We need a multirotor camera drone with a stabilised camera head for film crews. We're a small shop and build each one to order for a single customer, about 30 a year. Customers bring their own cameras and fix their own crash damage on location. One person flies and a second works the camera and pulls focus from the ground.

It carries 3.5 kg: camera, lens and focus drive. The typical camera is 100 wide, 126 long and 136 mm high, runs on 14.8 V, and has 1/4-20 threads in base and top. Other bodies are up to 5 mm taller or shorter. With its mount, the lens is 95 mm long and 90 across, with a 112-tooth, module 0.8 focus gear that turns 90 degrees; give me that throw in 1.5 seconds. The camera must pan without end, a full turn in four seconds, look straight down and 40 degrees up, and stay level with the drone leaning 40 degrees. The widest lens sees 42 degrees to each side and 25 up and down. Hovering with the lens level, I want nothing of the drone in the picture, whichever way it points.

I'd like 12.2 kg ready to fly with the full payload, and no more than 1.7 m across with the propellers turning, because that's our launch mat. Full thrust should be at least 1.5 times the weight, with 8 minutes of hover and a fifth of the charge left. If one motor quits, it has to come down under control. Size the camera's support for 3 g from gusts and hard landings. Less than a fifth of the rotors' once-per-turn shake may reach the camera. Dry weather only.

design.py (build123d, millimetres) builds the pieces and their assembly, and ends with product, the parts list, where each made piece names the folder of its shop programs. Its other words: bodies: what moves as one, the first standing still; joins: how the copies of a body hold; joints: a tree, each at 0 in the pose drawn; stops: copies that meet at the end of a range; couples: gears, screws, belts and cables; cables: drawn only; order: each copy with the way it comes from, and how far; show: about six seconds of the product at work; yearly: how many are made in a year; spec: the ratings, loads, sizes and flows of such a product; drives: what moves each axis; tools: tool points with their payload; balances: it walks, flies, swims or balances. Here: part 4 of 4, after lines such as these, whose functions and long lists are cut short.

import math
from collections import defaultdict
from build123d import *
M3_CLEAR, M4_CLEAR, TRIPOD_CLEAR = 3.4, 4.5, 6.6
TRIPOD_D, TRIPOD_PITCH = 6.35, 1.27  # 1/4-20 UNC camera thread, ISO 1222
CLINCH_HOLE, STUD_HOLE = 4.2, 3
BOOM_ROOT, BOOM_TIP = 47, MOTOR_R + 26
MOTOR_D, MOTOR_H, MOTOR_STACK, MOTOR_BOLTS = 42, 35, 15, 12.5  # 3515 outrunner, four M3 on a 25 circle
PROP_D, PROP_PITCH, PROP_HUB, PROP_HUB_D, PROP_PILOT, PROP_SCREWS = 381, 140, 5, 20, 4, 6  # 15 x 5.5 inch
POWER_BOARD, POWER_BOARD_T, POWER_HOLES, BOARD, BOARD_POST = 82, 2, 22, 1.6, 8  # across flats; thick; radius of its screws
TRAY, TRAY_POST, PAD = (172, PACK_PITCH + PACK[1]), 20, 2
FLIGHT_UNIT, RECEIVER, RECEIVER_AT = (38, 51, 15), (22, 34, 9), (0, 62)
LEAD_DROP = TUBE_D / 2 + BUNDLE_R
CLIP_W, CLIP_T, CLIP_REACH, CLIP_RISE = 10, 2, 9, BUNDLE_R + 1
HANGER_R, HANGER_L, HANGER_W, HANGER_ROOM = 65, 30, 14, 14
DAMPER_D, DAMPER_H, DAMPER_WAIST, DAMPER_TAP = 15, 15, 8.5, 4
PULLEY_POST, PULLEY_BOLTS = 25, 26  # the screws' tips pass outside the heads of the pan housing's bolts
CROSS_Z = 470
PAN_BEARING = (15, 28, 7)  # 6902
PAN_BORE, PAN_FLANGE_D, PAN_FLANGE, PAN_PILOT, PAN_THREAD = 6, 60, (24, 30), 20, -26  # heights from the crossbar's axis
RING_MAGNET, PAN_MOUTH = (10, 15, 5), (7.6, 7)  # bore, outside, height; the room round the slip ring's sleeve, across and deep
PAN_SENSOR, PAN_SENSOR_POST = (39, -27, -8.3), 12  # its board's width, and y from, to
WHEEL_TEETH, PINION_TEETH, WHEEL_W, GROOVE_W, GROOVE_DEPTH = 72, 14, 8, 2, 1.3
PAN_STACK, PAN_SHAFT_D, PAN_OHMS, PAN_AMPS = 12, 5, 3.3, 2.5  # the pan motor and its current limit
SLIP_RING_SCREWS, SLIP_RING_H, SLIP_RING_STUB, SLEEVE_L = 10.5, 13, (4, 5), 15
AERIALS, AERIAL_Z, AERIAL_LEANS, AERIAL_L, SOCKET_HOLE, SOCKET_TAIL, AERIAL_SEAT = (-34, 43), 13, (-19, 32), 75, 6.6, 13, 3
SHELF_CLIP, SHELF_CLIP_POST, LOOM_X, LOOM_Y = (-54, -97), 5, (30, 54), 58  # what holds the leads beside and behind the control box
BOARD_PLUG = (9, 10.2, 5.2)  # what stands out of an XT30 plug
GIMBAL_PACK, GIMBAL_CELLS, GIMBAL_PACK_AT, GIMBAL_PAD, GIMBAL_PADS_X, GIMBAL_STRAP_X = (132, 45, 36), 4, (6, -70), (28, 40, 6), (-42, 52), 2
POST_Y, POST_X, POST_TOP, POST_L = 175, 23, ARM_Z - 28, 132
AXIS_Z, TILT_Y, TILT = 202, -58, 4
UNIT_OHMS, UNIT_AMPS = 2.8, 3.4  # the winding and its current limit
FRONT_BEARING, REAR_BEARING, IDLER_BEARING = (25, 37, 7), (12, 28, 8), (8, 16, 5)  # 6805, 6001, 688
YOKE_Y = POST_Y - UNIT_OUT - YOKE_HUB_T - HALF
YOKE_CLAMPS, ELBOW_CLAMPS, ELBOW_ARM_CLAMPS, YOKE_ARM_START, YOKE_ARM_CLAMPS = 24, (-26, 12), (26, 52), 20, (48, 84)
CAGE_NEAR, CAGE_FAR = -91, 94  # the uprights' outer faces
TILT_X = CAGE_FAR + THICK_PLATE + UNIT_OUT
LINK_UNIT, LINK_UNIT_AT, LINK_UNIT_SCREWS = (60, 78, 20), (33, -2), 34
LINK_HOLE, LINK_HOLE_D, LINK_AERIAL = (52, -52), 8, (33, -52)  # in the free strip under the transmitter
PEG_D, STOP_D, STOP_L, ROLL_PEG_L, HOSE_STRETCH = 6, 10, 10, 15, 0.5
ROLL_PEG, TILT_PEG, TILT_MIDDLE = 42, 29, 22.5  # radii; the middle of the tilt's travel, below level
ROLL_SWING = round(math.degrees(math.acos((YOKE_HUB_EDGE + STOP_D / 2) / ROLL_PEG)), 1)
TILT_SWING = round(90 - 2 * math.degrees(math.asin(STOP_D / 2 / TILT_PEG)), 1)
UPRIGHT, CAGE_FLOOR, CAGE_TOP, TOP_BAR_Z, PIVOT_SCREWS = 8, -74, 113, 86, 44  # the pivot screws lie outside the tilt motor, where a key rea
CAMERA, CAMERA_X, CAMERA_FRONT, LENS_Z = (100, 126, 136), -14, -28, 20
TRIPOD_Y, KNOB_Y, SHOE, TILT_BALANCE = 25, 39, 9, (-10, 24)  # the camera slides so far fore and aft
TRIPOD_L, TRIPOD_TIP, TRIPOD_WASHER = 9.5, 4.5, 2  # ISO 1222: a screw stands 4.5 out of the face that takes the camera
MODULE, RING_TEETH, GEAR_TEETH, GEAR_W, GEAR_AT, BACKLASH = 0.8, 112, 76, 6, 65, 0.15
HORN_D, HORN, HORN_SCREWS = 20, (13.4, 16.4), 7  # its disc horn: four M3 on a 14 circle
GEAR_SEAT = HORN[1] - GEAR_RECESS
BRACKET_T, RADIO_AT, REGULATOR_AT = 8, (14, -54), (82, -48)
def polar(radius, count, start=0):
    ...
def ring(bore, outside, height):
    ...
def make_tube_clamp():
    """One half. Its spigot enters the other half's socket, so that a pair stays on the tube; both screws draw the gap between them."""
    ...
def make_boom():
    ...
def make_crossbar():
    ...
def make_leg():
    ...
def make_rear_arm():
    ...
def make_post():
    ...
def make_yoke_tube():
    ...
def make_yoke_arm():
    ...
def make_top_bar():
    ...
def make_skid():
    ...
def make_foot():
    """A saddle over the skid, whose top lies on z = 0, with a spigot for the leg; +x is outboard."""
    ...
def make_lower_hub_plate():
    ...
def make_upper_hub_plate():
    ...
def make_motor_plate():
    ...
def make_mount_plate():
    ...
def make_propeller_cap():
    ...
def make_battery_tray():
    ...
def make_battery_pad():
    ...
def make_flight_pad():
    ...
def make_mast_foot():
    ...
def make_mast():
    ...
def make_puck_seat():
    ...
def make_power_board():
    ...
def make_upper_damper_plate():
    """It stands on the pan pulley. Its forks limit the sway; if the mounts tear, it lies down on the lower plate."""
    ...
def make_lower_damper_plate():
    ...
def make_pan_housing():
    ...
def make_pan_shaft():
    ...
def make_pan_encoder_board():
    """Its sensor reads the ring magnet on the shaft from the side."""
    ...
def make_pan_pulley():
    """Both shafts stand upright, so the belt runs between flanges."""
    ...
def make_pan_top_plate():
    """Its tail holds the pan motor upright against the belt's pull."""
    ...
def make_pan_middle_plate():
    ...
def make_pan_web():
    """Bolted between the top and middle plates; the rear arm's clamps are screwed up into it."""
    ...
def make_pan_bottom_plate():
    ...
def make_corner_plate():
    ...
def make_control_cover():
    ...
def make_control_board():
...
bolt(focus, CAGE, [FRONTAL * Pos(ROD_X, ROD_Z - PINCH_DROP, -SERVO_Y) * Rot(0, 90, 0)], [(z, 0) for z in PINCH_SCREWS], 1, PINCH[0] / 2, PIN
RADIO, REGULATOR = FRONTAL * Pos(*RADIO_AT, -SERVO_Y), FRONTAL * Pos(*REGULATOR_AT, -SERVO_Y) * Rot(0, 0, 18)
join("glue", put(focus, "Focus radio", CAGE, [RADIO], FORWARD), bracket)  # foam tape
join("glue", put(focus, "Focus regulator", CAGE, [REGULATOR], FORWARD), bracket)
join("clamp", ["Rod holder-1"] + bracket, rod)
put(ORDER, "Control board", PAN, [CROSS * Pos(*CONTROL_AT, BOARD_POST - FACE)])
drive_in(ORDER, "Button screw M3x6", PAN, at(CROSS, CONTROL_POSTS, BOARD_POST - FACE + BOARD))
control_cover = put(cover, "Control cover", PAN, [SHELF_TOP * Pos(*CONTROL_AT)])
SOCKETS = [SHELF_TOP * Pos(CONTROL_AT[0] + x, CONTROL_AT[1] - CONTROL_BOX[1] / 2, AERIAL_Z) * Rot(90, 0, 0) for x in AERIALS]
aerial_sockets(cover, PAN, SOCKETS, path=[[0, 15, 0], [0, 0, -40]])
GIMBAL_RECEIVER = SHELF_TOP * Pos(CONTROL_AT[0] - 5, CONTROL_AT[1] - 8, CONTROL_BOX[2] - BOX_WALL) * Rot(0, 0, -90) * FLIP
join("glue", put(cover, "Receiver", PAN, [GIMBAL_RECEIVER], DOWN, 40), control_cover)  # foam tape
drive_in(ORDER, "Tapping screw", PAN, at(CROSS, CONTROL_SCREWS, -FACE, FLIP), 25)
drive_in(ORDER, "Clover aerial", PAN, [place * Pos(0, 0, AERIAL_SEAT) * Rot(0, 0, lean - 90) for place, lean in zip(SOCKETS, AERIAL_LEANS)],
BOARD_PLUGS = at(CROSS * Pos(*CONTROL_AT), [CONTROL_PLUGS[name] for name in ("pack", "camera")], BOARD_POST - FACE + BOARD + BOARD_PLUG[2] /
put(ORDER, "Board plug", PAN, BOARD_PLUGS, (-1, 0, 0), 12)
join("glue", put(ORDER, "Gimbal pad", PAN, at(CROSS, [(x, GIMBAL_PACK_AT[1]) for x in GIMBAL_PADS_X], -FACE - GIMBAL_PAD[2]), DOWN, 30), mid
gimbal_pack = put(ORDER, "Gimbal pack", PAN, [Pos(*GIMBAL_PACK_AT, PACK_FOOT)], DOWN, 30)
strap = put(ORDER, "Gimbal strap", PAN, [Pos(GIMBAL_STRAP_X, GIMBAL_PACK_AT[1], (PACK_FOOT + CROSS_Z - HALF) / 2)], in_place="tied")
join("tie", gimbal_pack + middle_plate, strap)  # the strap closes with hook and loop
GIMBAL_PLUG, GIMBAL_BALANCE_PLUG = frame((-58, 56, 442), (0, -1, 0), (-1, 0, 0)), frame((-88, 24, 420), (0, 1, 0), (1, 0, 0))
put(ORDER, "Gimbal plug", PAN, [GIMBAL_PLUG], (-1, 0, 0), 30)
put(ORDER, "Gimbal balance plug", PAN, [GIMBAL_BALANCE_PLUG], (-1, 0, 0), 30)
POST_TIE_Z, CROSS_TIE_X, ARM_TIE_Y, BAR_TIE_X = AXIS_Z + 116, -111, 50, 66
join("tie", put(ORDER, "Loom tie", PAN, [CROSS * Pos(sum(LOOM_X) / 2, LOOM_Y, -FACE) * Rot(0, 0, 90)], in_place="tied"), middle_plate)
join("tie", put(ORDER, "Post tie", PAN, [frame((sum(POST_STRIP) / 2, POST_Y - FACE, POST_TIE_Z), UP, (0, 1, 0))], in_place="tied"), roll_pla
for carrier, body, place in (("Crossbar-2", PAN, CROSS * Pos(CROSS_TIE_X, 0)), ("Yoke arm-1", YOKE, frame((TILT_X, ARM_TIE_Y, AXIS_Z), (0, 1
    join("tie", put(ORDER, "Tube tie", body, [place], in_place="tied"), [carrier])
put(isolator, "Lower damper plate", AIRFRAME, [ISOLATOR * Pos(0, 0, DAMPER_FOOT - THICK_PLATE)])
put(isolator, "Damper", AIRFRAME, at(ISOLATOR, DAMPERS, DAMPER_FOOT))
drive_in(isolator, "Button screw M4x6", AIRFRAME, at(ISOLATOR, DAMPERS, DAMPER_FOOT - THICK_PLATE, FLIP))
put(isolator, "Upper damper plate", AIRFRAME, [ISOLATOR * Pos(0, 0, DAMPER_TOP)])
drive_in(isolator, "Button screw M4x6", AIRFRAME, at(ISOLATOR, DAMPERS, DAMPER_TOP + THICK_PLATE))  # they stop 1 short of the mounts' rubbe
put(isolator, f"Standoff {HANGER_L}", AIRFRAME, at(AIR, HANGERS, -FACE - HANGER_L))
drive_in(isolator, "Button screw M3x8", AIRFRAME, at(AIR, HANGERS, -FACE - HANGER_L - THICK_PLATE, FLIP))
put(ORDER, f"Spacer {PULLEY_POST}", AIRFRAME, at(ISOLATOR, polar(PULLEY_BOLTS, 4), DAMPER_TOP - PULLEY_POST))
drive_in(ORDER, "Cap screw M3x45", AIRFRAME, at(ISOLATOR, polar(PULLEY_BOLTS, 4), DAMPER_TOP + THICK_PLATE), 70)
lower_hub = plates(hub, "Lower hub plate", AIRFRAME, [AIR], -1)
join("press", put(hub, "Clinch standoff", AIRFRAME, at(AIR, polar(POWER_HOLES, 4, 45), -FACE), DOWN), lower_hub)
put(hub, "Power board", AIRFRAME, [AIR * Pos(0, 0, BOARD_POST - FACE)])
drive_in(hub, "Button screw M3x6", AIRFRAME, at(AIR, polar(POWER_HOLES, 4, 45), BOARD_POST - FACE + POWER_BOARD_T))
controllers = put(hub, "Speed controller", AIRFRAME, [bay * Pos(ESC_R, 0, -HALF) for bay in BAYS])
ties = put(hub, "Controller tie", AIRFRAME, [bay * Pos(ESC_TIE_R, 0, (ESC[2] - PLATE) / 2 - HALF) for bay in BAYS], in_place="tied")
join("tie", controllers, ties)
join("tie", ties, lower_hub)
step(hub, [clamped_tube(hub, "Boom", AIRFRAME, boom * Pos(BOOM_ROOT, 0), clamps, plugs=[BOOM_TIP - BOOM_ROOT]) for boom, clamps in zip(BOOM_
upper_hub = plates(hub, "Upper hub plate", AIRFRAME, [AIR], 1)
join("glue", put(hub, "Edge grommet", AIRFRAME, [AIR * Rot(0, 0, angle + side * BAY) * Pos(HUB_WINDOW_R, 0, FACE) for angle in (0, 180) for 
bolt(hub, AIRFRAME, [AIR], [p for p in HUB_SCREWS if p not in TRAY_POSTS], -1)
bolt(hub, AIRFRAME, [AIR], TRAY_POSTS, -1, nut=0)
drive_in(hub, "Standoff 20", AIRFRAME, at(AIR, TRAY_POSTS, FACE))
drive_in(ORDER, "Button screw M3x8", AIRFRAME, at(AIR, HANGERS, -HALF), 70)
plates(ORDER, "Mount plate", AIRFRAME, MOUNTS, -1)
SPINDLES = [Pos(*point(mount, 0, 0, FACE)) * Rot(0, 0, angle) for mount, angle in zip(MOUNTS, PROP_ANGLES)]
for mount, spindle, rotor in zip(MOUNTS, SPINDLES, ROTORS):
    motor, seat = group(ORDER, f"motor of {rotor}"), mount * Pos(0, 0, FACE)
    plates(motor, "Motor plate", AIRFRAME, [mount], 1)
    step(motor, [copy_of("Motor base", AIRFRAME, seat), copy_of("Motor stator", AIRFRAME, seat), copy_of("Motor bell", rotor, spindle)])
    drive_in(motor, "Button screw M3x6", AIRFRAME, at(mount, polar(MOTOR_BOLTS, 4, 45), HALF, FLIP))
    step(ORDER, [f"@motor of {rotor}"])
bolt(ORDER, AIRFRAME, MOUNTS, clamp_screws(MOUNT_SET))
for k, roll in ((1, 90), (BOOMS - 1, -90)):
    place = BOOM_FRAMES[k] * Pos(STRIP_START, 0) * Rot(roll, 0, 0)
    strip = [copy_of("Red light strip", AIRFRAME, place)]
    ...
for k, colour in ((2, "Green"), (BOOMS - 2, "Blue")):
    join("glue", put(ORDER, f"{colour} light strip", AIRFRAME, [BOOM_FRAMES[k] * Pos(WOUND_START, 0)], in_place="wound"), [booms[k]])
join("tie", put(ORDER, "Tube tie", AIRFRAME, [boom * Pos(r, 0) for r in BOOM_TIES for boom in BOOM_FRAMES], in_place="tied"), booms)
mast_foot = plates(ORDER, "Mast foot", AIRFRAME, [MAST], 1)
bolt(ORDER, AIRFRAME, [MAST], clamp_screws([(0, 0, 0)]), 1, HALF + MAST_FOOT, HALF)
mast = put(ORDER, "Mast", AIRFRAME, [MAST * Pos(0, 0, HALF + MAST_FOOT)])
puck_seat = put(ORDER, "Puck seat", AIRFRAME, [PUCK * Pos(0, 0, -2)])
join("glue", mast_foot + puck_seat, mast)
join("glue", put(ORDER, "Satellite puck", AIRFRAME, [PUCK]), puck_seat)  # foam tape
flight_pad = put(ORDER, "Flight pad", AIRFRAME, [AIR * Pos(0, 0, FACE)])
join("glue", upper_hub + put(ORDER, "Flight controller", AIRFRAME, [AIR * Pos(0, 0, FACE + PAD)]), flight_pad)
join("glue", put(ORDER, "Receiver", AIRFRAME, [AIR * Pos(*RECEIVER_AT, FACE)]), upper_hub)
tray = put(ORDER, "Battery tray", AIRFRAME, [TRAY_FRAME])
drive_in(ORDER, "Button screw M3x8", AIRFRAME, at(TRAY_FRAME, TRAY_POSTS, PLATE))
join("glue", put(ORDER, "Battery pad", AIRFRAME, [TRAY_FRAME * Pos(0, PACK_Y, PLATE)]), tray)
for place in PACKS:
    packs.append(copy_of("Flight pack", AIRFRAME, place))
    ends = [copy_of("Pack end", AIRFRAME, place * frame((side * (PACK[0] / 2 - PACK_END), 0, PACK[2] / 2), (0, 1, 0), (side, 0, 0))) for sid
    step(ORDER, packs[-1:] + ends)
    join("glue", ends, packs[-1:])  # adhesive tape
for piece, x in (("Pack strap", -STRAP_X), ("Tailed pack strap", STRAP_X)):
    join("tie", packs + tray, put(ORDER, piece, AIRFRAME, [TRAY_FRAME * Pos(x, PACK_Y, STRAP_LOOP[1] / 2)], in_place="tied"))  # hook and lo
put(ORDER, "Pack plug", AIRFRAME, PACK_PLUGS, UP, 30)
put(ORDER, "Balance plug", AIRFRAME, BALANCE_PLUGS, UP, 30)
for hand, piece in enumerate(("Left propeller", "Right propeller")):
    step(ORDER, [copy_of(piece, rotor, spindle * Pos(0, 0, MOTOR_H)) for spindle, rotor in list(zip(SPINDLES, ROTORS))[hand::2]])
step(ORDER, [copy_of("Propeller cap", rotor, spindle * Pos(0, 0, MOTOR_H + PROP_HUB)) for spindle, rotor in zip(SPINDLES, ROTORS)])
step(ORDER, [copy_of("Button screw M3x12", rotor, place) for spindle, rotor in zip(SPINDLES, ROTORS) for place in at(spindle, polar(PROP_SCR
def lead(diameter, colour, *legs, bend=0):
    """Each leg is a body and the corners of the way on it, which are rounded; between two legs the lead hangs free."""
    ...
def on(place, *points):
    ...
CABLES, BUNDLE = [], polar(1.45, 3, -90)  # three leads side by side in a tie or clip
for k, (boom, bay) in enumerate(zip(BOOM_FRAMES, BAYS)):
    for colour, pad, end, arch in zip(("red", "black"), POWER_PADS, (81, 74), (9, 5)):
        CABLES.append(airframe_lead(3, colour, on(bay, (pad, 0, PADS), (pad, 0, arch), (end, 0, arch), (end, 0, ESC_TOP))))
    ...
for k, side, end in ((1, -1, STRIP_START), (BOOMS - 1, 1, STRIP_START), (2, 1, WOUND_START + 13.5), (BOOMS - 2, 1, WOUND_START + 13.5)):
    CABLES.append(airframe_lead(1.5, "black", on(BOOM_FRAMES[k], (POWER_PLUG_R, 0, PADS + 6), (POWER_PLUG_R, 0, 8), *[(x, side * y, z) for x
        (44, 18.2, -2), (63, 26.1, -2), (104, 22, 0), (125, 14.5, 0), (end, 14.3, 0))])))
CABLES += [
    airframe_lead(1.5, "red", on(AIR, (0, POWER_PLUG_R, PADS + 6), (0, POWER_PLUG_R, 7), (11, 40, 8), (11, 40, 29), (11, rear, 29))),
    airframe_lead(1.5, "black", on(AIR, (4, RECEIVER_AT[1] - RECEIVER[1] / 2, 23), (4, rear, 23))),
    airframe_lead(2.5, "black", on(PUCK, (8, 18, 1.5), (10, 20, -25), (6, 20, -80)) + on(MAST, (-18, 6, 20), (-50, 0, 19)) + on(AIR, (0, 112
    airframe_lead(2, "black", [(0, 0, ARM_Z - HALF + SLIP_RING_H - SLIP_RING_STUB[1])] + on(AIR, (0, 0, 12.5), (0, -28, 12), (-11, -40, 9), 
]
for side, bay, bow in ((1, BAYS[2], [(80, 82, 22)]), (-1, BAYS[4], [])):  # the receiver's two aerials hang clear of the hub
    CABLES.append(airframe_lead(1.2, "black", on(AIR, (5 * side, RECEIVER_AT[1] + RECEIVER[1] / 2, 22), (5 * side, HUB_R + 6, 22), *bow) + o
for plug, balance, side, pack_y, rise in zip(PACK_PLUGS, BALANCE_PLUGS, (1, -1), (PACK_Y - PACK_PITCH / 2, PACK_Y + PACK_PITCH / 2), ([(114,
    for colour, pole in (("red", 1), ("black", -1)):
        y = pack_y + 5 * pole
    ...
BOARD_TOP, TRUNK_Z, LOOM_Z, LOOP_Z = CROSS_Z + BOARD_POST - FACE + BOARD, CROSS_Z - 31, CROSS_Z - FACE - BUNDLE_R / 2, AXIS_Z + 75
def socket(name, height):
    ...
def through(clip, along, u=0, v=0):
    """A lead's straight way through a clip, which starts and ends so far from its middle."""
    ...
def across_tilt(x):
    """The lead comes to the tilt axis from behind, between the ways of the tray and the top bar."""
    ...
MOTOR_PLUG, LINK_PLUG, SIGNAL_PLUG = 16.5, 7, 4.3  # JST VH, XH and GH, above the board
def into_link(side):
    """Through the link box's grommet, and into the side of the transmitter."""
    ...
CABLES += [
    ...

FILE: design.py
    lead(5, "black", (PAN, [point(BOARD_PLUGS[1], -BOARD_PLUG[0], 0, 0), *through(SHELF_GRIP, 9)[:-1], *on(SHELF_GRIP, (CLIP_REACH, 32, CLIP_RISE)), (SHELF_CLIP[0] - 32, 0, CROSS_Z - LEAD_DROP),
                            (CROSS_TIE_X - 29, 0, CROSS_Z - LEAD_DROP), (-146, 55, 440), (-135, 115, 388), *on(POST_GRIP, (CLIP_REACH, 50, CLIP_RISE)), *through(POST_GRIP, -27)[1:], (-8, YOKE_Y - 25, 320), (-8, YOKE_Y - 25, LOOP_Z)]),
         (YOKE, [(0, YOKE_Y - 25, AXIS_Z), *through(YOKE_GRIPS[0], YOKE_CLAMPS), (-62, YOKE_Y - 39, AXIS_Z - 20), *across_tilt(CAGE_NEAR + 17)]),
         (CAGE, on(TILTED, (CAGE_NEAR + 17, 5, 2), (CAGE_NEAR + 17, -5, -3), (CAMERA_X - CAMERA[0] / 2, -18, -10))), bend=40),
    lead(1.5, "black", (YOKE, into_link(1)[::-1] + [(-130, 48, 112), (-112, 2, 82), (-90, -14, 98)]),
         (CAGE, on(TILTED, (-74, 36, -70), (-74, 36, -30), (CAMERA_X - CAMERA[0] / 2, 36, -22))), bend=45),  # its whole loop hangs free and follows the tilt
    lead(1.2, "black", (YOKE, on(LINK, (*LINK_AERIAL, SOCKET_TAIL), (*LINK_AERIAL, 18), (LINK_AERIAL[0], LINK_UNIT_AT[1] - LINK_UNIT[1] / 2, 18)))),
    lead(1.5, "black", (PAN, [socket("receiver", SIGNAL_PLUG), (*socket("receiver", 0)[:2], point(GIMBAL_RECEIVER, 0, 0, 4)[2]), *on(GIMBAL_RECEIVER, (0, -25, 4), (0, -RECEIVER[1] / 2, 4))])),
    lead(2.5, "black", (CAGE, on(LENS, (-36, CAGE_FLOOR - LENS_Z + 28, 0), (-36, CAGE_FLOOR - LENS_Z + 28, 25)) + on(FRONTAL, (-20, -84, 55), (REGULATOR_AT[0] + 10, -90, 60)) + on(REGULATOR, (0, -32, 9), (0, -18, 9)))),
    lead(2, "red", (CAGE, on(REGULATOR, (-14, 0, 9), (-22, 0, 9)) + on(RADIO, (30, 8, 9), (17, 8, 9)))),
    lead(2, "black", (CAGE, on(RADIO, (10, 20, 5), (10, 27, 5), (26, 24, -4 - BRACKET_T)) + on(SERVO, (-24, -22, -22), (-10, -22, -22)))),
]
for aerial, x, round_it in zip(SOCKETS, (-5, 5), ([], [(15, -40, 6), (15, RECEIVER[1] / 2 + 7, 6)])):
    CABLES.append(lead(1.2, "black", (PAN, on(aerial, (0, 0, -SOCKET_TAIL), (0, 0, -SOCKET_TAIL - 5), (0, 11, -SOCKET_TAIL - 5)) + on(GIMBAL_RECEIVER, *round_it, (x, RECEIVER[1] / 2 + 7, 6), (x, RECEIVER[1] / 2, 6)))))
PACK_LEFT, PLUG_X = GIMBAL_PACK_AT[0] - GIMBAL_PACK[0] / 2, GIMBAL_PLUG.position.X
for colour, pole in (("red", 1), ("black", -1)):
    bow, board_end = PACK_LEFT - 20, point(BOARD_PLUGS[0], -BOARD_PLUG[0], -2.5 * pole, 0)
    CABLES.append(lead(3, colour, (PAN, [(PACK_LEFT, GIMBAL_PACK_AT[1] + 14, 432 + 2 * pole), (bow, GIMBAL_PACK_AT[1] + 14, 432 + 2 * pole), (bow, -15, 420 + 2 * pole), (bow + 4, 18, 402 + 2 * pole)]
                                   + on(GIMBAL_PLUG, (-26, 3.6 * pole, 22), (-26, 3.6 * pole, 0), (-12, 3.6 * pole, 0))), bend=16))
    CABLES.append(lead(3, colour, (PAN, on(GIMBAL_PLUG, (12, 3.6 * pole, 0), (24, 3.6 * pole, 0))
                                   + [(PLUG_X + 4 - 2 * pole, -31, 442), (PLUG_X + 4 - 2 * pole, -31, board_end[2]), (PLUG_X + 4 - 2 * pole, *board_end[1:]), board_end])))
CABLES.append(lead(3, "red", (PAN, [(PACK_LEFT, GIMBAL_PACK_AT[1] + 6, 428), (PACK_LEFT - 27, GIMBAL_PACK_AT[1] + 6, 428)] + on(GIMBAL_BALANCE_PLUG, (-30, 0, 0), (-4, 0, 0))), bend=16))

def copies(piece, shape):
    return [place * shape for place in PLACES[piece]]


if __name__ == "__main__":
    assembly = Compound(children=[
        *copies("Tube clamp", make_tube_clamp()),  # Tube clamp
        *copies("Boom", make_boom()),  # Boom
        *copies("Crossbar", make_crossbar()),  # Crossbar
        *copies("Leg", make_leg()),  # Leg
        *copies("Skid", make_skid()),  # Skid
        *copies("Rear arm", make_rear_arm()),  # Rear arm
        *copies("Post", make_post()),  # Post
        *copies("Yoke tube", make_yoke_tube()),  # Yoke tube
        *copies("Yoke arm", make_yoke_arm()),  # Yoke arm
        *copies("Top bar", make_top_bar()),  # Top bar
        *copies("Upright", make_upright()),  # Upright
        *copies("Lower hub plate", make_lower_hub_plate()),  # Lower hub plate
        *copies("Upper hub plate", make_upper_hub_plate()),  # Upper hub plate
        *copies("Motor plate", make_motor_plate()),  # Motor plate
        *copies("Mount plate", make_mount_plate()),  # Mount plate
        *copies("Propeller cap", make_propeller_cap()),  # Propeller cap
        *copies("Battery tray", make_battery_tray()),  # Battery tray
        *copies("Upper damper plate", make_upper_damper_plate()),  # Upper damper plate
        *copies("Lower damper plate", make_lower_damper_plate()),  # Lower damper plate
        *copies("Pan top plate", make_pan_top_plate()),  # Pan top plate
        *copies("Pan middle plate", make_pan_middle_plate()),  # Pan middle plate
        *copies("Pan bottom plate", make_pan_bottom_plate()),  # Pan bottom plate
        *copies("Corner plate", make_corner_plate()),  # Corner plate
        *copies("Cap plate", make_cap_plate()),  # Cap plate
        *copies("Post head plate", make_post_head_plate()),  # Post head plate
        *copies("Roll plate", make_roll_plate()),  # Roll plate
        *copies("Yoke hub plate", make_yoke_hub_plate()),  # Yoke hub plate
        *copies("Yoke front plate", make_yoke_front_plate()),  # Yoke front plate
        *copies("Elbow plate", make_elbow_plate()),  # Elbow plate
        *copies("Tilt plate", make_tilt_plate()),  # Tilt plate
        *copies("Idler plate", make_idler_plate()),  # Idler plate
        *copies("Pivot plate", make_pivot_plate()),  # Pivot plate
        *copies("Camera tray", make_camera_tray()),  # Camera tray
        *copies("Pan housing", make_pan_housing()),  # Pan housing
        *copies("Pan web", make_pan_web()),  # Pan web
        *copies("Pan pulley", make_pan_pulley()),  # Pan pulley
        *copies("Saddle", make_saddle()),  # Saddle
        *copies("Motor housing", make_motor_housing()),  # Motor housing
        *copies("Motor cover", make_motor_cover()),  # Motor cover
        *copies("Idler housing", make_idler_housing()),  # Idler housing
        *copies("Camera shoe", make_camera_shoe()),  # Camera shoe
        *copies("Rod holder", make_rod_holder()),  # Rod holder
        *copies("Puck seat", make_puck_seat()),  # Puck seat
        *copies("Camera knob", make_camera_knob()),  # Camera knob
        *copies("Pan shaft", make_pan_shaft()),  # Pan shaft
        *copies("Motor shaft", make_motor_shaft()),  # Motor shaft
        *copies("Idler axle", make_idler_axle()),  # Idler axle
        *copies("Mast", make_mast()),  # Mast
        *copies("Lens rod", make_lens_rod()),  # Lens rod
        *copies("Foot", make_foot()),  # Foot
        *copies("Focus gear", make_focus_gear()),  # Focus gear
        *copies("Mast foot", make_mast_foot()),  # Mast foot
        *copies("Control cover", make_control_cover()),  # Control cover
        *copies("Encoder cap", make_encoder_cap()),  # Encoder cap
        *copies("Link box", make_link_box()),  # Link box
        *copies("Link lid", make_link_lid()),  # Link lid
        *copies("Focus bracket", make_focus_bracket()),  # Focus bracket
        *copies("Battery pad", make_battery_pad()),  # Battery pad
        *copies("Flight pad", make_flight_pad()),  # Flight pad
        *copies("Gimbal pad", make_gimbal_pad()),  # Gimbal pad
        *copies("Power board", make_power_board()),  # Power board
        *copies("Control board", make_control_board()),  # Control board
        *copies("Encoder board", make_encoder_board()),  # Encoder board
        *copies("Pan encoder board", make_pan_encoder_board()),  # Pan encoder board
        *copies("Sensor board", make_sensor_board()),  # Sensor board
        *copies("Motor base", make_motor_base()),  # Motor base
        *copies("Motor stator", make_motor_stator()),  # Motor stator
        *copies("Motor bell", make_motor_bell()),  # Motor bell
        *copies("Left propeller", make_left_propeller()),  # Left propeller
        *copies("Right propeller", make_right_propeller()),  # Right propeller
        *copies("Speed controller", make_speed_controller()),  # Speed controller
        *copies("Controller tie", make_controller_tie()),  # Controller tie
        *copies("Tube tie", make_tube_tie()),  # Tube tie
        *copies("Loom tie", make_loom_tie()),  # Loom tie
        *copies("Post tie", make_post_tie()),  # Post tie
        *copies("Cable clip", make_cable_clip()),  # Cable clip
        *copies("Motor grommet", make_motor_grommet()),  # Motor grommet
        *copies("Box grommet", make_box_grommet()),  # Box grommet
        *copies("Edge grommet", make_edge_grommet()),  # Edge grommet
        *copies("Tube plug", make_tube_plug()),  # Tube plug
        *copies("Skid plug", make_skid_plug()),  # Skid plug
        *copies("Spring pin", make_spring_pin()),  # Spring pin
        *copies("Red light strip", make_red_light_strip()),  # Red light strip
        *copies("Green light strip", make_wound_light_strip()),  # Green light strip
        *copies("Blue light strip", make_wound_light_strip()),  # Blue light strip
        *copies("Red lamp", make_lamp()),  # Red lamp
        *copies("Flight pack", make_flight_pack()),  # Flight pack
        *copies("Pack end", make_pack_end()),  # Pack end
        *copies("Pack plug", make_pack_plug()),  # Pack plug
        *copies("Balance plug", make_balance_plug(7)),  # Balance plug
        *copies("Gimbal plug", make_gimbal_plug()),  # Gimbal plug
        *copies("Gimbal balance plug", make_balance_plug(GIMBAL_CELLS + 1)),  # Gimbal balance plug
        *copies("Board plug", make_board_plug()),  # Board plug
        *copies("Pack strap", make_pack_strap()),  # Pack strap
        *copies("Tailed pack strap", make_tailed_pack_strap()),  # Tailed pack strap
        *copies("Gimbal strap", make_gimbal_strap()),  # Gimbal strap
        *copies("Gimbal pack", make_gimbal_pack()),  # Gimbal pack
        *copies("Flight controller", make_flight_controller()),  # Flight controller
        *copies("Receiver", make_receiver()),  # Receiver
        *copies("Satellite puck", make_satellite_puck()),  # Satellite puck
        *copies("Damper", make_damper()),  # Damper
        *copies("Pan motor base", make_pan_motor_base()),  # Pan motor base
        *copies("Pan motor stator", make_pan_motor_stator()),  # Pan motor stator
        *copies("Pan motor bell", make_pan_motor_bell()),  # Pan motor bell
        *copies("Pan pinion", make_pan_pinion()),  # Pan pinion
        *copies("Pan belt", make_pan_belt()),  # Pan belt
        *copies("Pan nut", make_pan_nut()),  # Pan nut
        *copies("Slip ring body", make_slip_ring_body()),  # Slip ring body
        *copies("Slip ring rotor", make_slip_ring_rotor()),  # Slip ring rotor
        *copies("Slip ring sleeve", soft_sleeve(SLIP_RING_STUB[0], PAN_BORE, SLEEVE_L)),  # Slip ring sleeve
        *copies("Stop sleeve", soft_sleeve(PEG_D, STOP_D, STOP_L)),  # Stop sleeve
        *copies("Stator stack", make_stator_stack()),  # Stator stack
        *copies("Stator winding", make_stator_winding()),  # Stator winding
        *copies("Magnet rotor", make_magnet_rotor()),  # Magnet rotor
        *copies("Encoder magnet", make_encoder_magnet()),  # Encoder magnet
        *copies("Ring magnet", ring(*RING_MAGNET)),  # Ring magnet
        *copies("Wave washer", make_wave_washer()),  # Wave washer
        *copies("Bearing 6902 inner", inner_ring(PAN_BEARING)),  # Bearing 6902 inner
        *copies("Bearing 6902 outer", outer_ring(PAN_BEARING)),  # Bearing 6902 outer
        *copies("Bearing 6805 inner", inner_ring(FRONT_BEARING)),  # Bearing 6805 inner
        *copies("Bearing 6805 outer", outer_ring(FRONT_BEARING)),  # Bearing 6805 outer
        *copies("Bearing 6001 inner", inner_ring(REAR_BEARING)),  # Bearing 6001 inner
        *copies("Bearing 6001 outer", outer_ring(REAR_BEARING)),  # Bearing 6001 outer
        *copies("Bearing 688 inner", inner_ring(IDLER_BEARING)),  # Bearing 688 inner
        *copies("Bearing 688 outer", outer_ring(IDLER_BEARING)),  # Bearing 688 outer
        *copies("Video link", make_video_link()),  # Video link
        *copies("Aerial socket", make_aerial_socket()),  # Aerial socket
        *copies("Aerial nut", make_aerial_nut()),  # Aerial nut
        *copies("Clover aerial", make_clover_aerial()),  # Clover aerial
        *copies("Stub aerial", make_stub_aerial()),  # Stub aerial
        *copies("Camera body", make_camera_body()),  # Camera body
        *copies("Camera bridge", make_camera_bridge()),  # Camera bridge
        *copies("Lens mount", make_lens_mount()),  # Lens mount
        *copies("Lens barrel", make_lens_barrel()),  # Lens barrel
        *copies("Lens glass", make_lens_glass()),  # Lens glass
        *copies("Focus ring", make_focus_ring()),  # Focus ring
        *copies("Servo case", make_servo_case()),  # Servo case
        *copies("Servo output", make_servo_output()),  # Servo output
        *copies("Focus radio", make_focus_radio()),  # Focus radio
        *copies("Focus regulator", make_focus_regulator()),  # Focus regulator
        *copies("Tripod screw", make_cap_screw(TRIPOD_D, TRIPOD_L)),  # Tripod screw
        *copies("Tripod washer", ring(TRIPOD_CLEAR, 22, TRIPOD_WASHER)),  # Tripod washer
        *copies("Cap screw M3x40", make_cap_screw(3, 40)),  # Cap screw M3x40
        *copies("Button screw M3x16", make_button_screw(3, 16)),  # Button screw M3x16
        *copies("Button screw M3x6", make_button_screw(3, 6)),  # Button screw M3x6
        *copies("Button screw M3x12", make_button_screw(3, 12)),  # Button screw M3x12
        *copies("Button screw M3x30", make_button_screw(3, 30)),  # Button screw M3x30
        *copies("Button screw M3x35", make_button_screw(3, 35)),  # Button screw M3x35
        *copies("Cap screw M3x45", make_cap_screw(3, 45)),  # Cap screw M3x45
        *copies("Button screw M3x10", make_button_screw(3, 10)),  # Button screw M3x10
        *copies("Cap screw M4x12", make_cap_screw(4, 12)),  # Cap screw M4x12
        *copies("Cap screw M3x55", make_cap_screw(3, 55)),  # Cap screw M3x55
        *copies("Button screw M3x8", make_button_screw(3, 8)),  # Button screw M3x8
        *copies("Cap screw M3x30", make_cap_screw(3, 30)),  # Cap screw M3x30
        *copies("Button screw M4x8", make_button_screw(4, 8)),  # Button screw M4x8
        *copies("Cap screw M3x25", make_cap_screw(3, 25)),  # Cap screw M3x25
        *copies("Button screw M4x6", make_button_screw(4, 6)),  # Button screw M4x6
        *copies("Lock nut M3", make_lock_nut()),  # Lock nut M3
        *copies("Set screw M3x5", make_set_screw()),  # Set screw M3x5
        *copies("Tapping screw", make_tapping_screw()),  # Tapping screw
        *copies("Washer M4", ring(4.3, 9, 0.8)),  # Washer M4
        *copies("Clinch stud", make_clinch_stud()),  # Clinch stud
        *copies("Clinch standoff", ring(3, CLINCH_HOLE, BOARD_POST)),  # Clinch standoff
        *copies("Spacer 5", ring(3.2, 6, 5)),  # Spacer 5
        *copies("Spacer 25", ring(3.2, 6, PULLEY_POST)),  # Spacer 25
        *copies("Spacer 30", ring(3.2, 6, 30)),  # Spacer 30
        *copies("Threaded spacer 10", ring(3, PEG_D, STOP_L)),  # Threaded spacer 10
        *copies("Threaded spacer 15", ring(3, PEG_D, ROLL_PEG_L)),  # Threaded spacer 15
        *copies("Standoff 12", make_standoff(PAN_SENSOR_POST)),  # Standoff 12
        *copies("Standoff 20", make_standoff(20)),  # Standoff 20
        *copies("Standoff 30", make_standoff(HANGER_L)),  # Standoff 30
    ])

BLACK, NYLON = "#1b1b1d anodised", "#18181a plastic"


def made(material, finish, *names, **more):
    return {name: {"folder": name.lower().replace(" ", "_"), "material": material, "finish": finish, **more} for name in names}


def bought(name, material, finish, grams, **more):
    return {"bought": name, "material": material, "finish": finish, "grams": grams, **more}


def thread(diameter, pitch, start, end, male=False):
    return {"male": male, "d": diameter, "pitch": pitch, "from": list(start), "to": list(end)}


def m3(points, start, end):
    return [thread(3, 0.5, (x, y, start), (x, y, end)) for x, y in points]


ROTOR_MOTOR = "brushless outrunner motor 3515, 400 KV, 22.2 V 600 W"
PAN_DRIVE = f"brushless outrunner gimbal motor 3512, 14.8 V 2 A, 0.22 N m, {PAN_OHMS} ohms"
TORQUE_MOTOR = f"frameless torque motor 70 x 14, bore 40, 1.0 N m, wound for 14.8 V 2.4 A, {UNIT_OHMS} ohms"  # stack and winding to order, between the stock 70 x 10 and 70 x 18
SLIP_RING = "capsule slip ring 12.5 mm, 6 ways, 2 A"
# The packs are bare hobby packs, charged and balanced off the drone; the controllers watch their voltage. A cut-out or main fuse would drop the drone
FLIGHT_PACK = "lithium polymer battery pack 6S 22.2 V 10 Ah 25C"
CINE_CAMERA = "digital cinema camera 14.8 V 30 W with 16-35 mm zoom lens and geared focus ring"
FOCUS_SERVO = "lens servo 6 V 1.5 A, 1 N m, metal gears, case 40 x 20, with aluminium disc horn"
LED_STRIP = "self-adhesive LED strip 12 V 1.5 W, "
FOCUS_RATIO = RING_TEETH / GEAR_TEETH
TILT_RANGE = [round(TILT_MIDDLE + side * TILT_SWING - TILT, 1) for side in (-1, 1)]

TOP_Z = CAGE_FLOOR - LENS_Z + CAMERA[2]

product = {
    "name": "Eight-rotor cinema drone with three-axis camera gimbal",
    "yearly": 30,
    "pieces": {
        **made("aluminium 6061-T6", BLACK, "Crossbar", "Leg", "Skid", "Rear arm", "Post", "Yoke tube", "Yoke arm", "Top bar", "Upright"),
        **made("aluminium 6061-T6", BLACK, "Lower hub plate", "Upper hub plate", "Motor plate", "Mount plate", "Propeller cap", "Battery tray", "Upper damper plate", "Lower damper plate",
               "Pan top plate", "Pan middle plate", "Pan bottom plate", "Corner plate", "Cap plate", "Post head plate", "Roll plate", "Yoke front plate", "Elbow plate",
               "Tilt plate", "Idler plate", "Pivot plate", "Camera tray"),
        **made("aluminium 6061-T6", BLACK, "Pan housing", "Pan web", "Pan pulley", "Foot", "Saddle", "Yoke hub plate", "Motor housing", "Motor cover", "Idler housing", "Camera shoe", "Rod holder", "Puck seat"),
        **made("aluminium 6061-T6", BLACK, "Camera knob", threads=[thread(TRIPOD_D, TRIPOD_PITCH, (0, 0, KNOB_TIP), (0, 0, KNOB_TIP + KNOB_THREAD), True)]),
        **made("aluminium 7075-T6", "aluminium", "Pan shaft", "Motor shaft", "Idler axle", "Mast"),
        **made("aluminium 6061-T6", "aluminium", "Lens rod"),
        **made("acetal (POM)", NYLON, "Focus gear"),
        **made("PA12", NYLON, "Mast foot", "Control cover", "Encoder cap", "Link box", "Link lid", "Focus bracket"),
        **made("foam", "black foam", "Battery pad", "Flight pad", "Gimbal pad"),
        **made("FR4", "black", "Power board", "Control board", "Encoder board", "Pan encoder board", "Sensor board"),
        "Tube clamp": bought("multirotor boom clamp for 25 mm tube, in two halves, two M3 holes 32 apart, glass-filled nylon", "PA6-GF30", NYLON, 2.46),
        "Boom": bought(f"carbon fibre tube 25 x 23, roll-wrapped, cut {BOOM_TIP - BOOM_ROOT} long", "carbon fibre", NYLON, 61),
        "Motor base": bought(ROTOR_MOTOR, "aluminium 7075", "#3a3a3d anodised", 24, threads=m3(polar(MOTOR_BOLTS, 4, 45), 0, 5)),
        "Motor stator": bought(ROTOR_MOTOR, "copper on silicon steel", "copper", 62),
        "Motor bell": bought(ROTOR_MOTOR, "aluminium and steel", BLACK, 49, threads=m3(polar(PROP_SCREWS, 2, 90), MOTOR_H, MOTOR_H - 6.5)),
        "Left propeller": bought("carbon propeller 15 x 5.5 inch, anticlockwise", "carbon fibre", NYLON, 21),
        "Right propeller": bought("carbon propeller 15 x 5.5 inch, clockwise", "carbon fibre", NYLON, 21),
        "Speed controller": bought("brushless speed controller 6S 22.2 V 40 A, sleeved", "circuit board", NYLON, 26),
        "Controller tie": bought("cable tie 3.6 x 140, nylon, 180 N", "pa66", NYLON, 0.6, flexible=True),
        "Tube tie": bought("cable tie 2.5 x 160, nylon, 80 N", "pa66", NYLON, 0.4, flexible=True),
        **dict.fromkeys(("Loom tie", "Post tie"), bought("cable tie 2.5 x 100, nylon, 80 N", "pa66", NYLON, 0.2, flexible=True)),
        "Cable clip": bought("nylon P-clip 5 mm, 10 wide, M3, black", "pa66", NYLON, 0.5),
        "Motor grommet": bought("rubber grommet with one flange, for a 5 mm hole, bore 3", "rubber", "black rubber", 0.1),
        "Box grommet": bought("rubber grommet with one flange, for an 8 mm hole, bore 5.5", "rubber", "black rubber", 0.2),
        "Edge grommet": bought("rubber grommet strip for 2 mm sheet, cut 60 long", "rubber", "black rubber", 0.3),
        "Tube plug": bought("tube end plug, flat head, for round tube 25 x 1", "polyethylene", NYLON, 1.6),
        "Skid plug": bought("tube end plug or cap, plug for tube 20 x 20 x 1-2", "polyethylene", NYLON, 1.8),
        "Spring pin": bought("slotted spring pin ISO 8752 5 x 35, heavy duty, 17.54 kN", "spring steel", "black steel", 3.3),
        **{f"{colour} light strip": bought(LED_STRIP + colour.lower(), "flexible board", finish, 4, flexible=True)
           for colour, finish in (("Red", NYLON), ("Green", "#178a4c plastic"), ("Blue", "#2b2668 plastic"))},
        "Red lamp": bought(LED_STRIP + "red", "LED", "#ff3024 plastic", 0.1),
        "Flight pack": bought(FLIGHT_PACK, "lithium polymer", NYLON, 1280),
        "Pack end": bought(FLIGHT_PACK, "glass tape", "#8d8d88 plastic", 5),
        "Pack plug": bought("anti-spark battery plug and socket, 5 mm contacts, 120 A, 150 A burst", "nylon and brass", "#27346e plastic", 14),
        "Balance plug": bought("balance plug JST XH, 7 ways, 3 A", "nylon", "#c9c4bd plastic", 1),
        "Gimbal plug": bought("battery plug and socket XT60, 60 A", "nylon and brass", "#8c3a30 plastic", 7),
        "Gimbal balance plug": bought("balance plug JST XH, 5 ways, 3 A", "nylon", "#c9c4bd plastic", 0.7),
        "Board plug": bought("power plug XT30, 15 A", "nylon and brass", NYLON, 1),
        "Pack strap": bought("hook-and-loop battery strap 20 x 450", "webbing", "black fabric", 9, flexible=True),
        "Tailed pack strap": bought("hook-and-loop battery strap 20 x 600", "webbing", "black fabric", 12, flexible=True),
        "Gimbal strap": bought("hook-and-loop battery strap 20 x 300, non-slip, with buckle", "webbing", "black fabric", 7, flexible=True),
        "Gimbal pack": bought("lithium polymer battery pack 4S 14.8 V 4.5 Ah 25C", "lithium polymer", "#8d8d8d plastic", 420),
        "Flight controller": bought("flight controller 5 V 2 W with gyroscopes, accelerometers and barometer", "aluminium", "#3a3a3d anodised", 45),
        "Receiver": bought("radio receiver 2.4 GHz, 8 channels, 5 V 0.3 W", "ABS", NYLON, 11),
        "Satellite puck": bought("satellite receiver and compass 5 V 0.4 W", "ABS", "#2c2c2e plastic", 24),
        "Damper": bought("waisted silicone mount 15 x 15 M4, two tapped holes, 15 N/mm", "silicone", "black rubber", 6, threads=[thread(4, 0.7, (0, 0, 0), (0, 0, DAMPER_TAP)), thread(4, 0.7, (0, 0, DAMPER_H), (0, 0, DAMPER_H - DAMPER_TAP))]),
        "Pan motor base": bought(PAN_DRIVE, "aluminium 7075", BLACK, 22, threads=m3(polar(MOTOR_BOLTS, 4, 45), 0, 5)),
        "Pan motor stator": bought(PAN_DRIVE, "copper on silicon steel", "copper", 50),
        "Pan motor bell": bought(PAN_DRIVE, "aluminium and steel", BLACK, 44),
        "Pan pinion": bought("timing pulley HTD 3M, 14 teeth, 6 mm belt, bore 5", "aluminium 6061", "aluminium", 5, threads=[thread(3, 0.5, (2.5, 0, 3.5), (7.5, 0, 3.5))]),
        "Pan belt": bought("timing belt round-tooth 3 mm, 6 wide, endless, 411 long, 137 teeth", "rubber", "black rubber", 6, flexible=True),
        "Pan nut": bought("self-locking bearing nut M15x1", "steel", "zinc steel", 10, threads=[thread(PAN_BEARING[0], 1, (0, 0, 0), (0, 0, 5))]),
        "Slip ring body": bought(SLIP_RING, "PBT", NYLON, 7),
        "Slip ring rotor": bought(SLIP_RING, "PBT", "brass", 2),
        "Slip ring sleeve": bought(f"silicone hose 3.5 x 6, cut {SLEEVE_L} long", "silicone", "black rubber", 0.3),
        "Stop sleeve": bought(f"rubber hose 5.5 x 10, cut {STOP_L} long", "rubber NBR", "black rubber", 0.6),
        "Stator stack": bought(TORQUE_MOTOR, "laminated silicon steel", "steel", 125),
        "Stator winding": bought(TORQUE_MOTOR, "copper, potted", "copper", 53),
        "Magnet rotor": bought(TORQUE_MOTOR, "steel ring with neodymium magnets", "nickel", 92),
        "Encoder magnet": {"bought": "MAGNET 6x2.5"},  # magnetised across its diameter
        "Ring magnet": bought("ring magnet 15 x 10 x 5, magnetised across, neodymium", "neodymium", "nickel", 3.68),
        "Wave washer": bought("wave spring washer for bearing 6001, 27.6 x 23 x 0.3, 40 N", "spring steel", "black steel", 0.43, flexible=True),
        **{f"Bearing {size} {part}": {"bought": f"BEARING {size}"} for size in (6902, 6805, 6001, 688) for part in ("inner", "outer")},
        "Video link": bought("video transmitter 5.8 GHz, 14.8 V 6 W", "aluminium", "#3a3a3d anodised", 150),
        "Aerial socket": bought("SMA bulkhead socket with lead", "brass", "brass", 3, threads=[thread(TRIPOD_D, 0.706, (0, 0, 0), (0, 0, 8), True)]),
        "Aerial nut": bought("SMA nut 1/4-36", "brass", "brass", 0.4, threads=[thread(TRIPOD_D, 0.706, (0, 0, 0), (0, 0, 2))]),
        "Clover aerial": bought("clover-leaf aerial 2.4 GHz with angled SMA plug", "brass and copper", "#6f6a55 plastic", 7, threads=[thread(TRIPOD_D, 0.706, (0, 0, 0), (0, 0, 5.5))]),
        "Stub aerial": bought("stub aerial 5.8 GHz with SMA plug", "brass and ABS", NYLON, 4, threads=[thread(TRIPOD_D, 0.706, (0, 0, 0), (0, 0, 5.5))]),
        "Camera body": bought(CINE_CAMERA, "aluminium", "#202022 paint", 1850, threads=[
            thread(TRIPOD_D, TRIPOD_PITCH, (0, TOP_Z - CAMERA[2], CAMERA_FRONT - TRIPOD_Y), (0, TOP_Z - CAMERA[2] + 8, CAMERA_FRONT - TRIPOD_Y)),
            thread(TRIPOD_D, TRIPOD_PITCH, (0, TOP_Z, CAMERA_FRONT - KNOB_Y), (0, TOP_Z - 8, CAMERA_FRONT - KNOB_Y))]),
        "Camera bridge": bought(CINE_CAMERA, "aluminium", "aluminium", 37),
        "Lens mount": bought(CINE_CAMERA, "titanium", "stainless steel", 130),
        "Lens barrel": bought(CINE_CAMERA, "aluminium and glass", NYLON, 470),
        "Lens glass": bought(CINE_CAMERA, "glass", "#0c1014 plastic", 30),
        "Focus ring": bought(CINE_CAMERA, "aluminium", NYLON, 40),
        "Servo case": bought(FOCUS_SERVO, "pa6, glass-filled", NYLON, 53.8),
        "Servo output": bought(FOCUS_SERVO, "brass and aluminium", "aluminium", 4, threads=m3(polar(HORN_SCREWS, 4), *HORN)),
        "Focus radio": bought("lens control receiver 2.4 GHz with clover aerial, 6 V 0.5 W", "ABS", NYLON, 35),
        "Focus regulator": bought("voltage regulator 14.8 V to 6 V, 3 A", "ABS", NYLON, 22),
        "Tripod screw": bought("socket cap screw 1/4-20 x 3/8 inch", "stainless steel", "stainless steel", 4, threads=[thread(TRIPOD_D, TRIPOD_PITCH, (0, 0, 0), (0, 0, -TRIPOD_L), True)]),
        "Tripod washer": bought("large washer DIN 440 M6, 6.6 x 22 x 2", "steel", "black steel", 5.4),
        **{name: {"bought": name.replace("Cap screw", "ISO4762").replace("Button screw", "ISO7380"), "finish": "black steel"} for name in PLACES if name.startswith(("Cap screw", "Button screw"))},
        "Lock nut M3": {"bought": "ISO10511 M3", "finish": "black steel"},
        "Set screw M3x5": {"bought": "ISO4026 M3x5"},
        "Tapping screw": {"bought": "TAPPING 2.9x9.5", "finish": "black steel"},
        "Washer M4": {"bought": "ISO7089 M4"},
        "Clinch stud": {"bought": "STUD M3x10"},
        "Clinch standoff": {"bought": "STANDOFF M3x8"},
        **{f"Spacer {length}": bought(f"aluminium round spacer M3 x {length}, plain, outside 6", "aluminium", BLACK, 0.055 * length) for length in (5, PULLEY_POST, 30)},
        **{f"Threaded spacer {length}": bought(f"aluminium round spacer M3 x {length}, threaded, outside 6", "aluminium", BLACK, 0.057 * length, threads=m3([(0, 0)], 0, length))
           for length in (STOP_L, ROLL_PEG_L)},
        **{f"Standoff {length}": bought(f"hexagon standoff M3 x {length}, female-female, 5.5 across flats, aluminium", "aluminium", BLACK, 0.055 * length,
                                        threads=m3([(0, 0)], 0, length / 2) + m3([(0, 0)], length, length / 2)) for length in (PAN_SENSOR_POST, TRAY_POST, HANGER_L)},
    },
    "bodies": dict(BODIES),
    "joins": JOINS,
    # Roll and tilt run from stop to stop; the controller keeps a few degrees clear of each
    "joints": [
        {"name": "pan", "type": "hinge", "on": AIRFRAME, "moves": PAN, "at": [0, 0, CROSS_Z], "axis": [0, 0, 1]},
        {"name": "roll", "type": "hinge", "on": PAN, "moves": YOKE, "at": [0, POST_Y, AXIS_Z], "axis": [0, 1, 0], "range": [-ROLL_SWING, ROLL_SWING]},
        {"name": "tilt", "type": "hinge", "on": YOKE, "moves": CAGE, "at": [TILT_X, TILT_Y, AXIS_Z], "axis": [1, 0, 0], "range": TILT_RANGE},
        {"name": "focus", "type": "hinge", "on": CAGE, "moves": "focus ring", "at": point(LENS, 0, 0, GEAR_AT), "axis": FORWARD, "range": [-45, 45]},
        {"name": "pan rotor", "type": "hinge", "on": PAN, "moves": "pan rotor", "at": point(PAN_MOTOR, 0, 0, 0), "axis": [0, 0, 1]},
        {"name": "focus gear", "type": "hinge", "on": CAGE, "moves": "focus gear", "at": point(SERVO, 0, 0, GEAR_SEAT), "axis": FORWARD},
        *[{"name": rotor, "type": "hinge", "on": AIRFRAME, "moves": rotor, "at": point(spindle, 0, 0, 0), "axis": [0, 0, 1]} for rotor, spindle in zip(ROTORS, SPINDLES)],
    ],
    "stops": [
        *[{"joint": "roll", "at": side * ROLL_SWING, "between": [*hub_plate, ROLL_STOP]} for side in (-1, 1)],
        *[{"joint": "tilt", "at": end, "between": [peg, TILT_STOP]} for end, peg in zip(TILT_RANGE, CAGE_STOPS[::-1])],
    ],
    "couples": [
        {"follows": "pan rotor", "drive": "pan", "between": ["Pan pinion-1", "Pan pulley-1"], "belt": "Pan belt-1", "ratio": -WHEEL_TEETH / PINION_TEETH},  # the motor orbits the fixed pulley, which turns the sense round
        {"follows": "focus gear", "drive": "focus", "ratio": -FOCUS_RATIO, "between": ["Focus gear-1", "Focus ring-1"]},
    ],
    # The gimbal's peak torques are those at its current limits; the pan belt is taken to lose 5 per cent
    "drives": [
        {"joint": "pan", "by": ["Pan motor stator-1", "Pan motor bell-1"], "rated": 1.05, "peak": 1.3, "speed": 120},
        {"joint": "roll", "by": list(ROLL_MOTOR), "rated": 1, "peak": 1.4, "speed": 100},
        {"joint": "tilt", "by": list(TILT_MOTOR), "rated": 1, "peak": 1.4, "speed": 120},
        {"joint": "focus", "by": ["Servo case-1", "Servo output-1"], "rated": 0.45, "peak": 1.3, "speed": 90},
        *[{"joint": rotor, "by": [f"Motor stator-{k + 1}", f"Motor bell-{k + 1}"], "rated": 0.6, "peak": 0.8, "speed": 7200 * 6} for k, rotor in enumerate(ROTORS)],
    ],
    "tools": [{"on": "Camera tray-1", "at": [0, TILT_Y, AXIS_Z], "payload_kg": 3.5}],
    "balances": True,

    "cables": CABLES,
    "order": ORDER,
    "show": [
        {"light": True, "seconds": 0.3},
        {"move": {**{rotor: 480 * (-1) ** k for k, rotor in enumerate(ROTORS)}, "pan": 70, "tilt": 60}, "seconds": 2, "steady": True},
        {"move": {**{rotor: 960 * (-1) ** k for k, rotor in enumerate(ROTORS)}, "pan": -50, "tilt": -30, "roll": 25, "focus": 40}, "seconds": 2, "steady": True},
        {"move": {**{rotor: 1200 * (-1) ** k for k, rotor in enumerate(ROTORS)}, "pan": -30, "tilt": 0, "roll": -25, "focus": -40}, "seconds": 1, "steady": True},
        {"move": {**{rotor: 1440 * (-1) ** k for k, rotor in enumerate(ROTORS)}, "pan": 0, "roll": 0, "focus": 0}, "seconds": 1, "steady": True},
    ],
    "spec": {"grams": 12200, "volts": 22.2,
             "loads": [{"on": "Camera tray-1", "newtons": 103, "way": list(DOWN)}, {"on": "Motor base-1", "newtons": 30, "way": list(UP)}]},  # the payload at 3 g; a rotor's full thrust
}
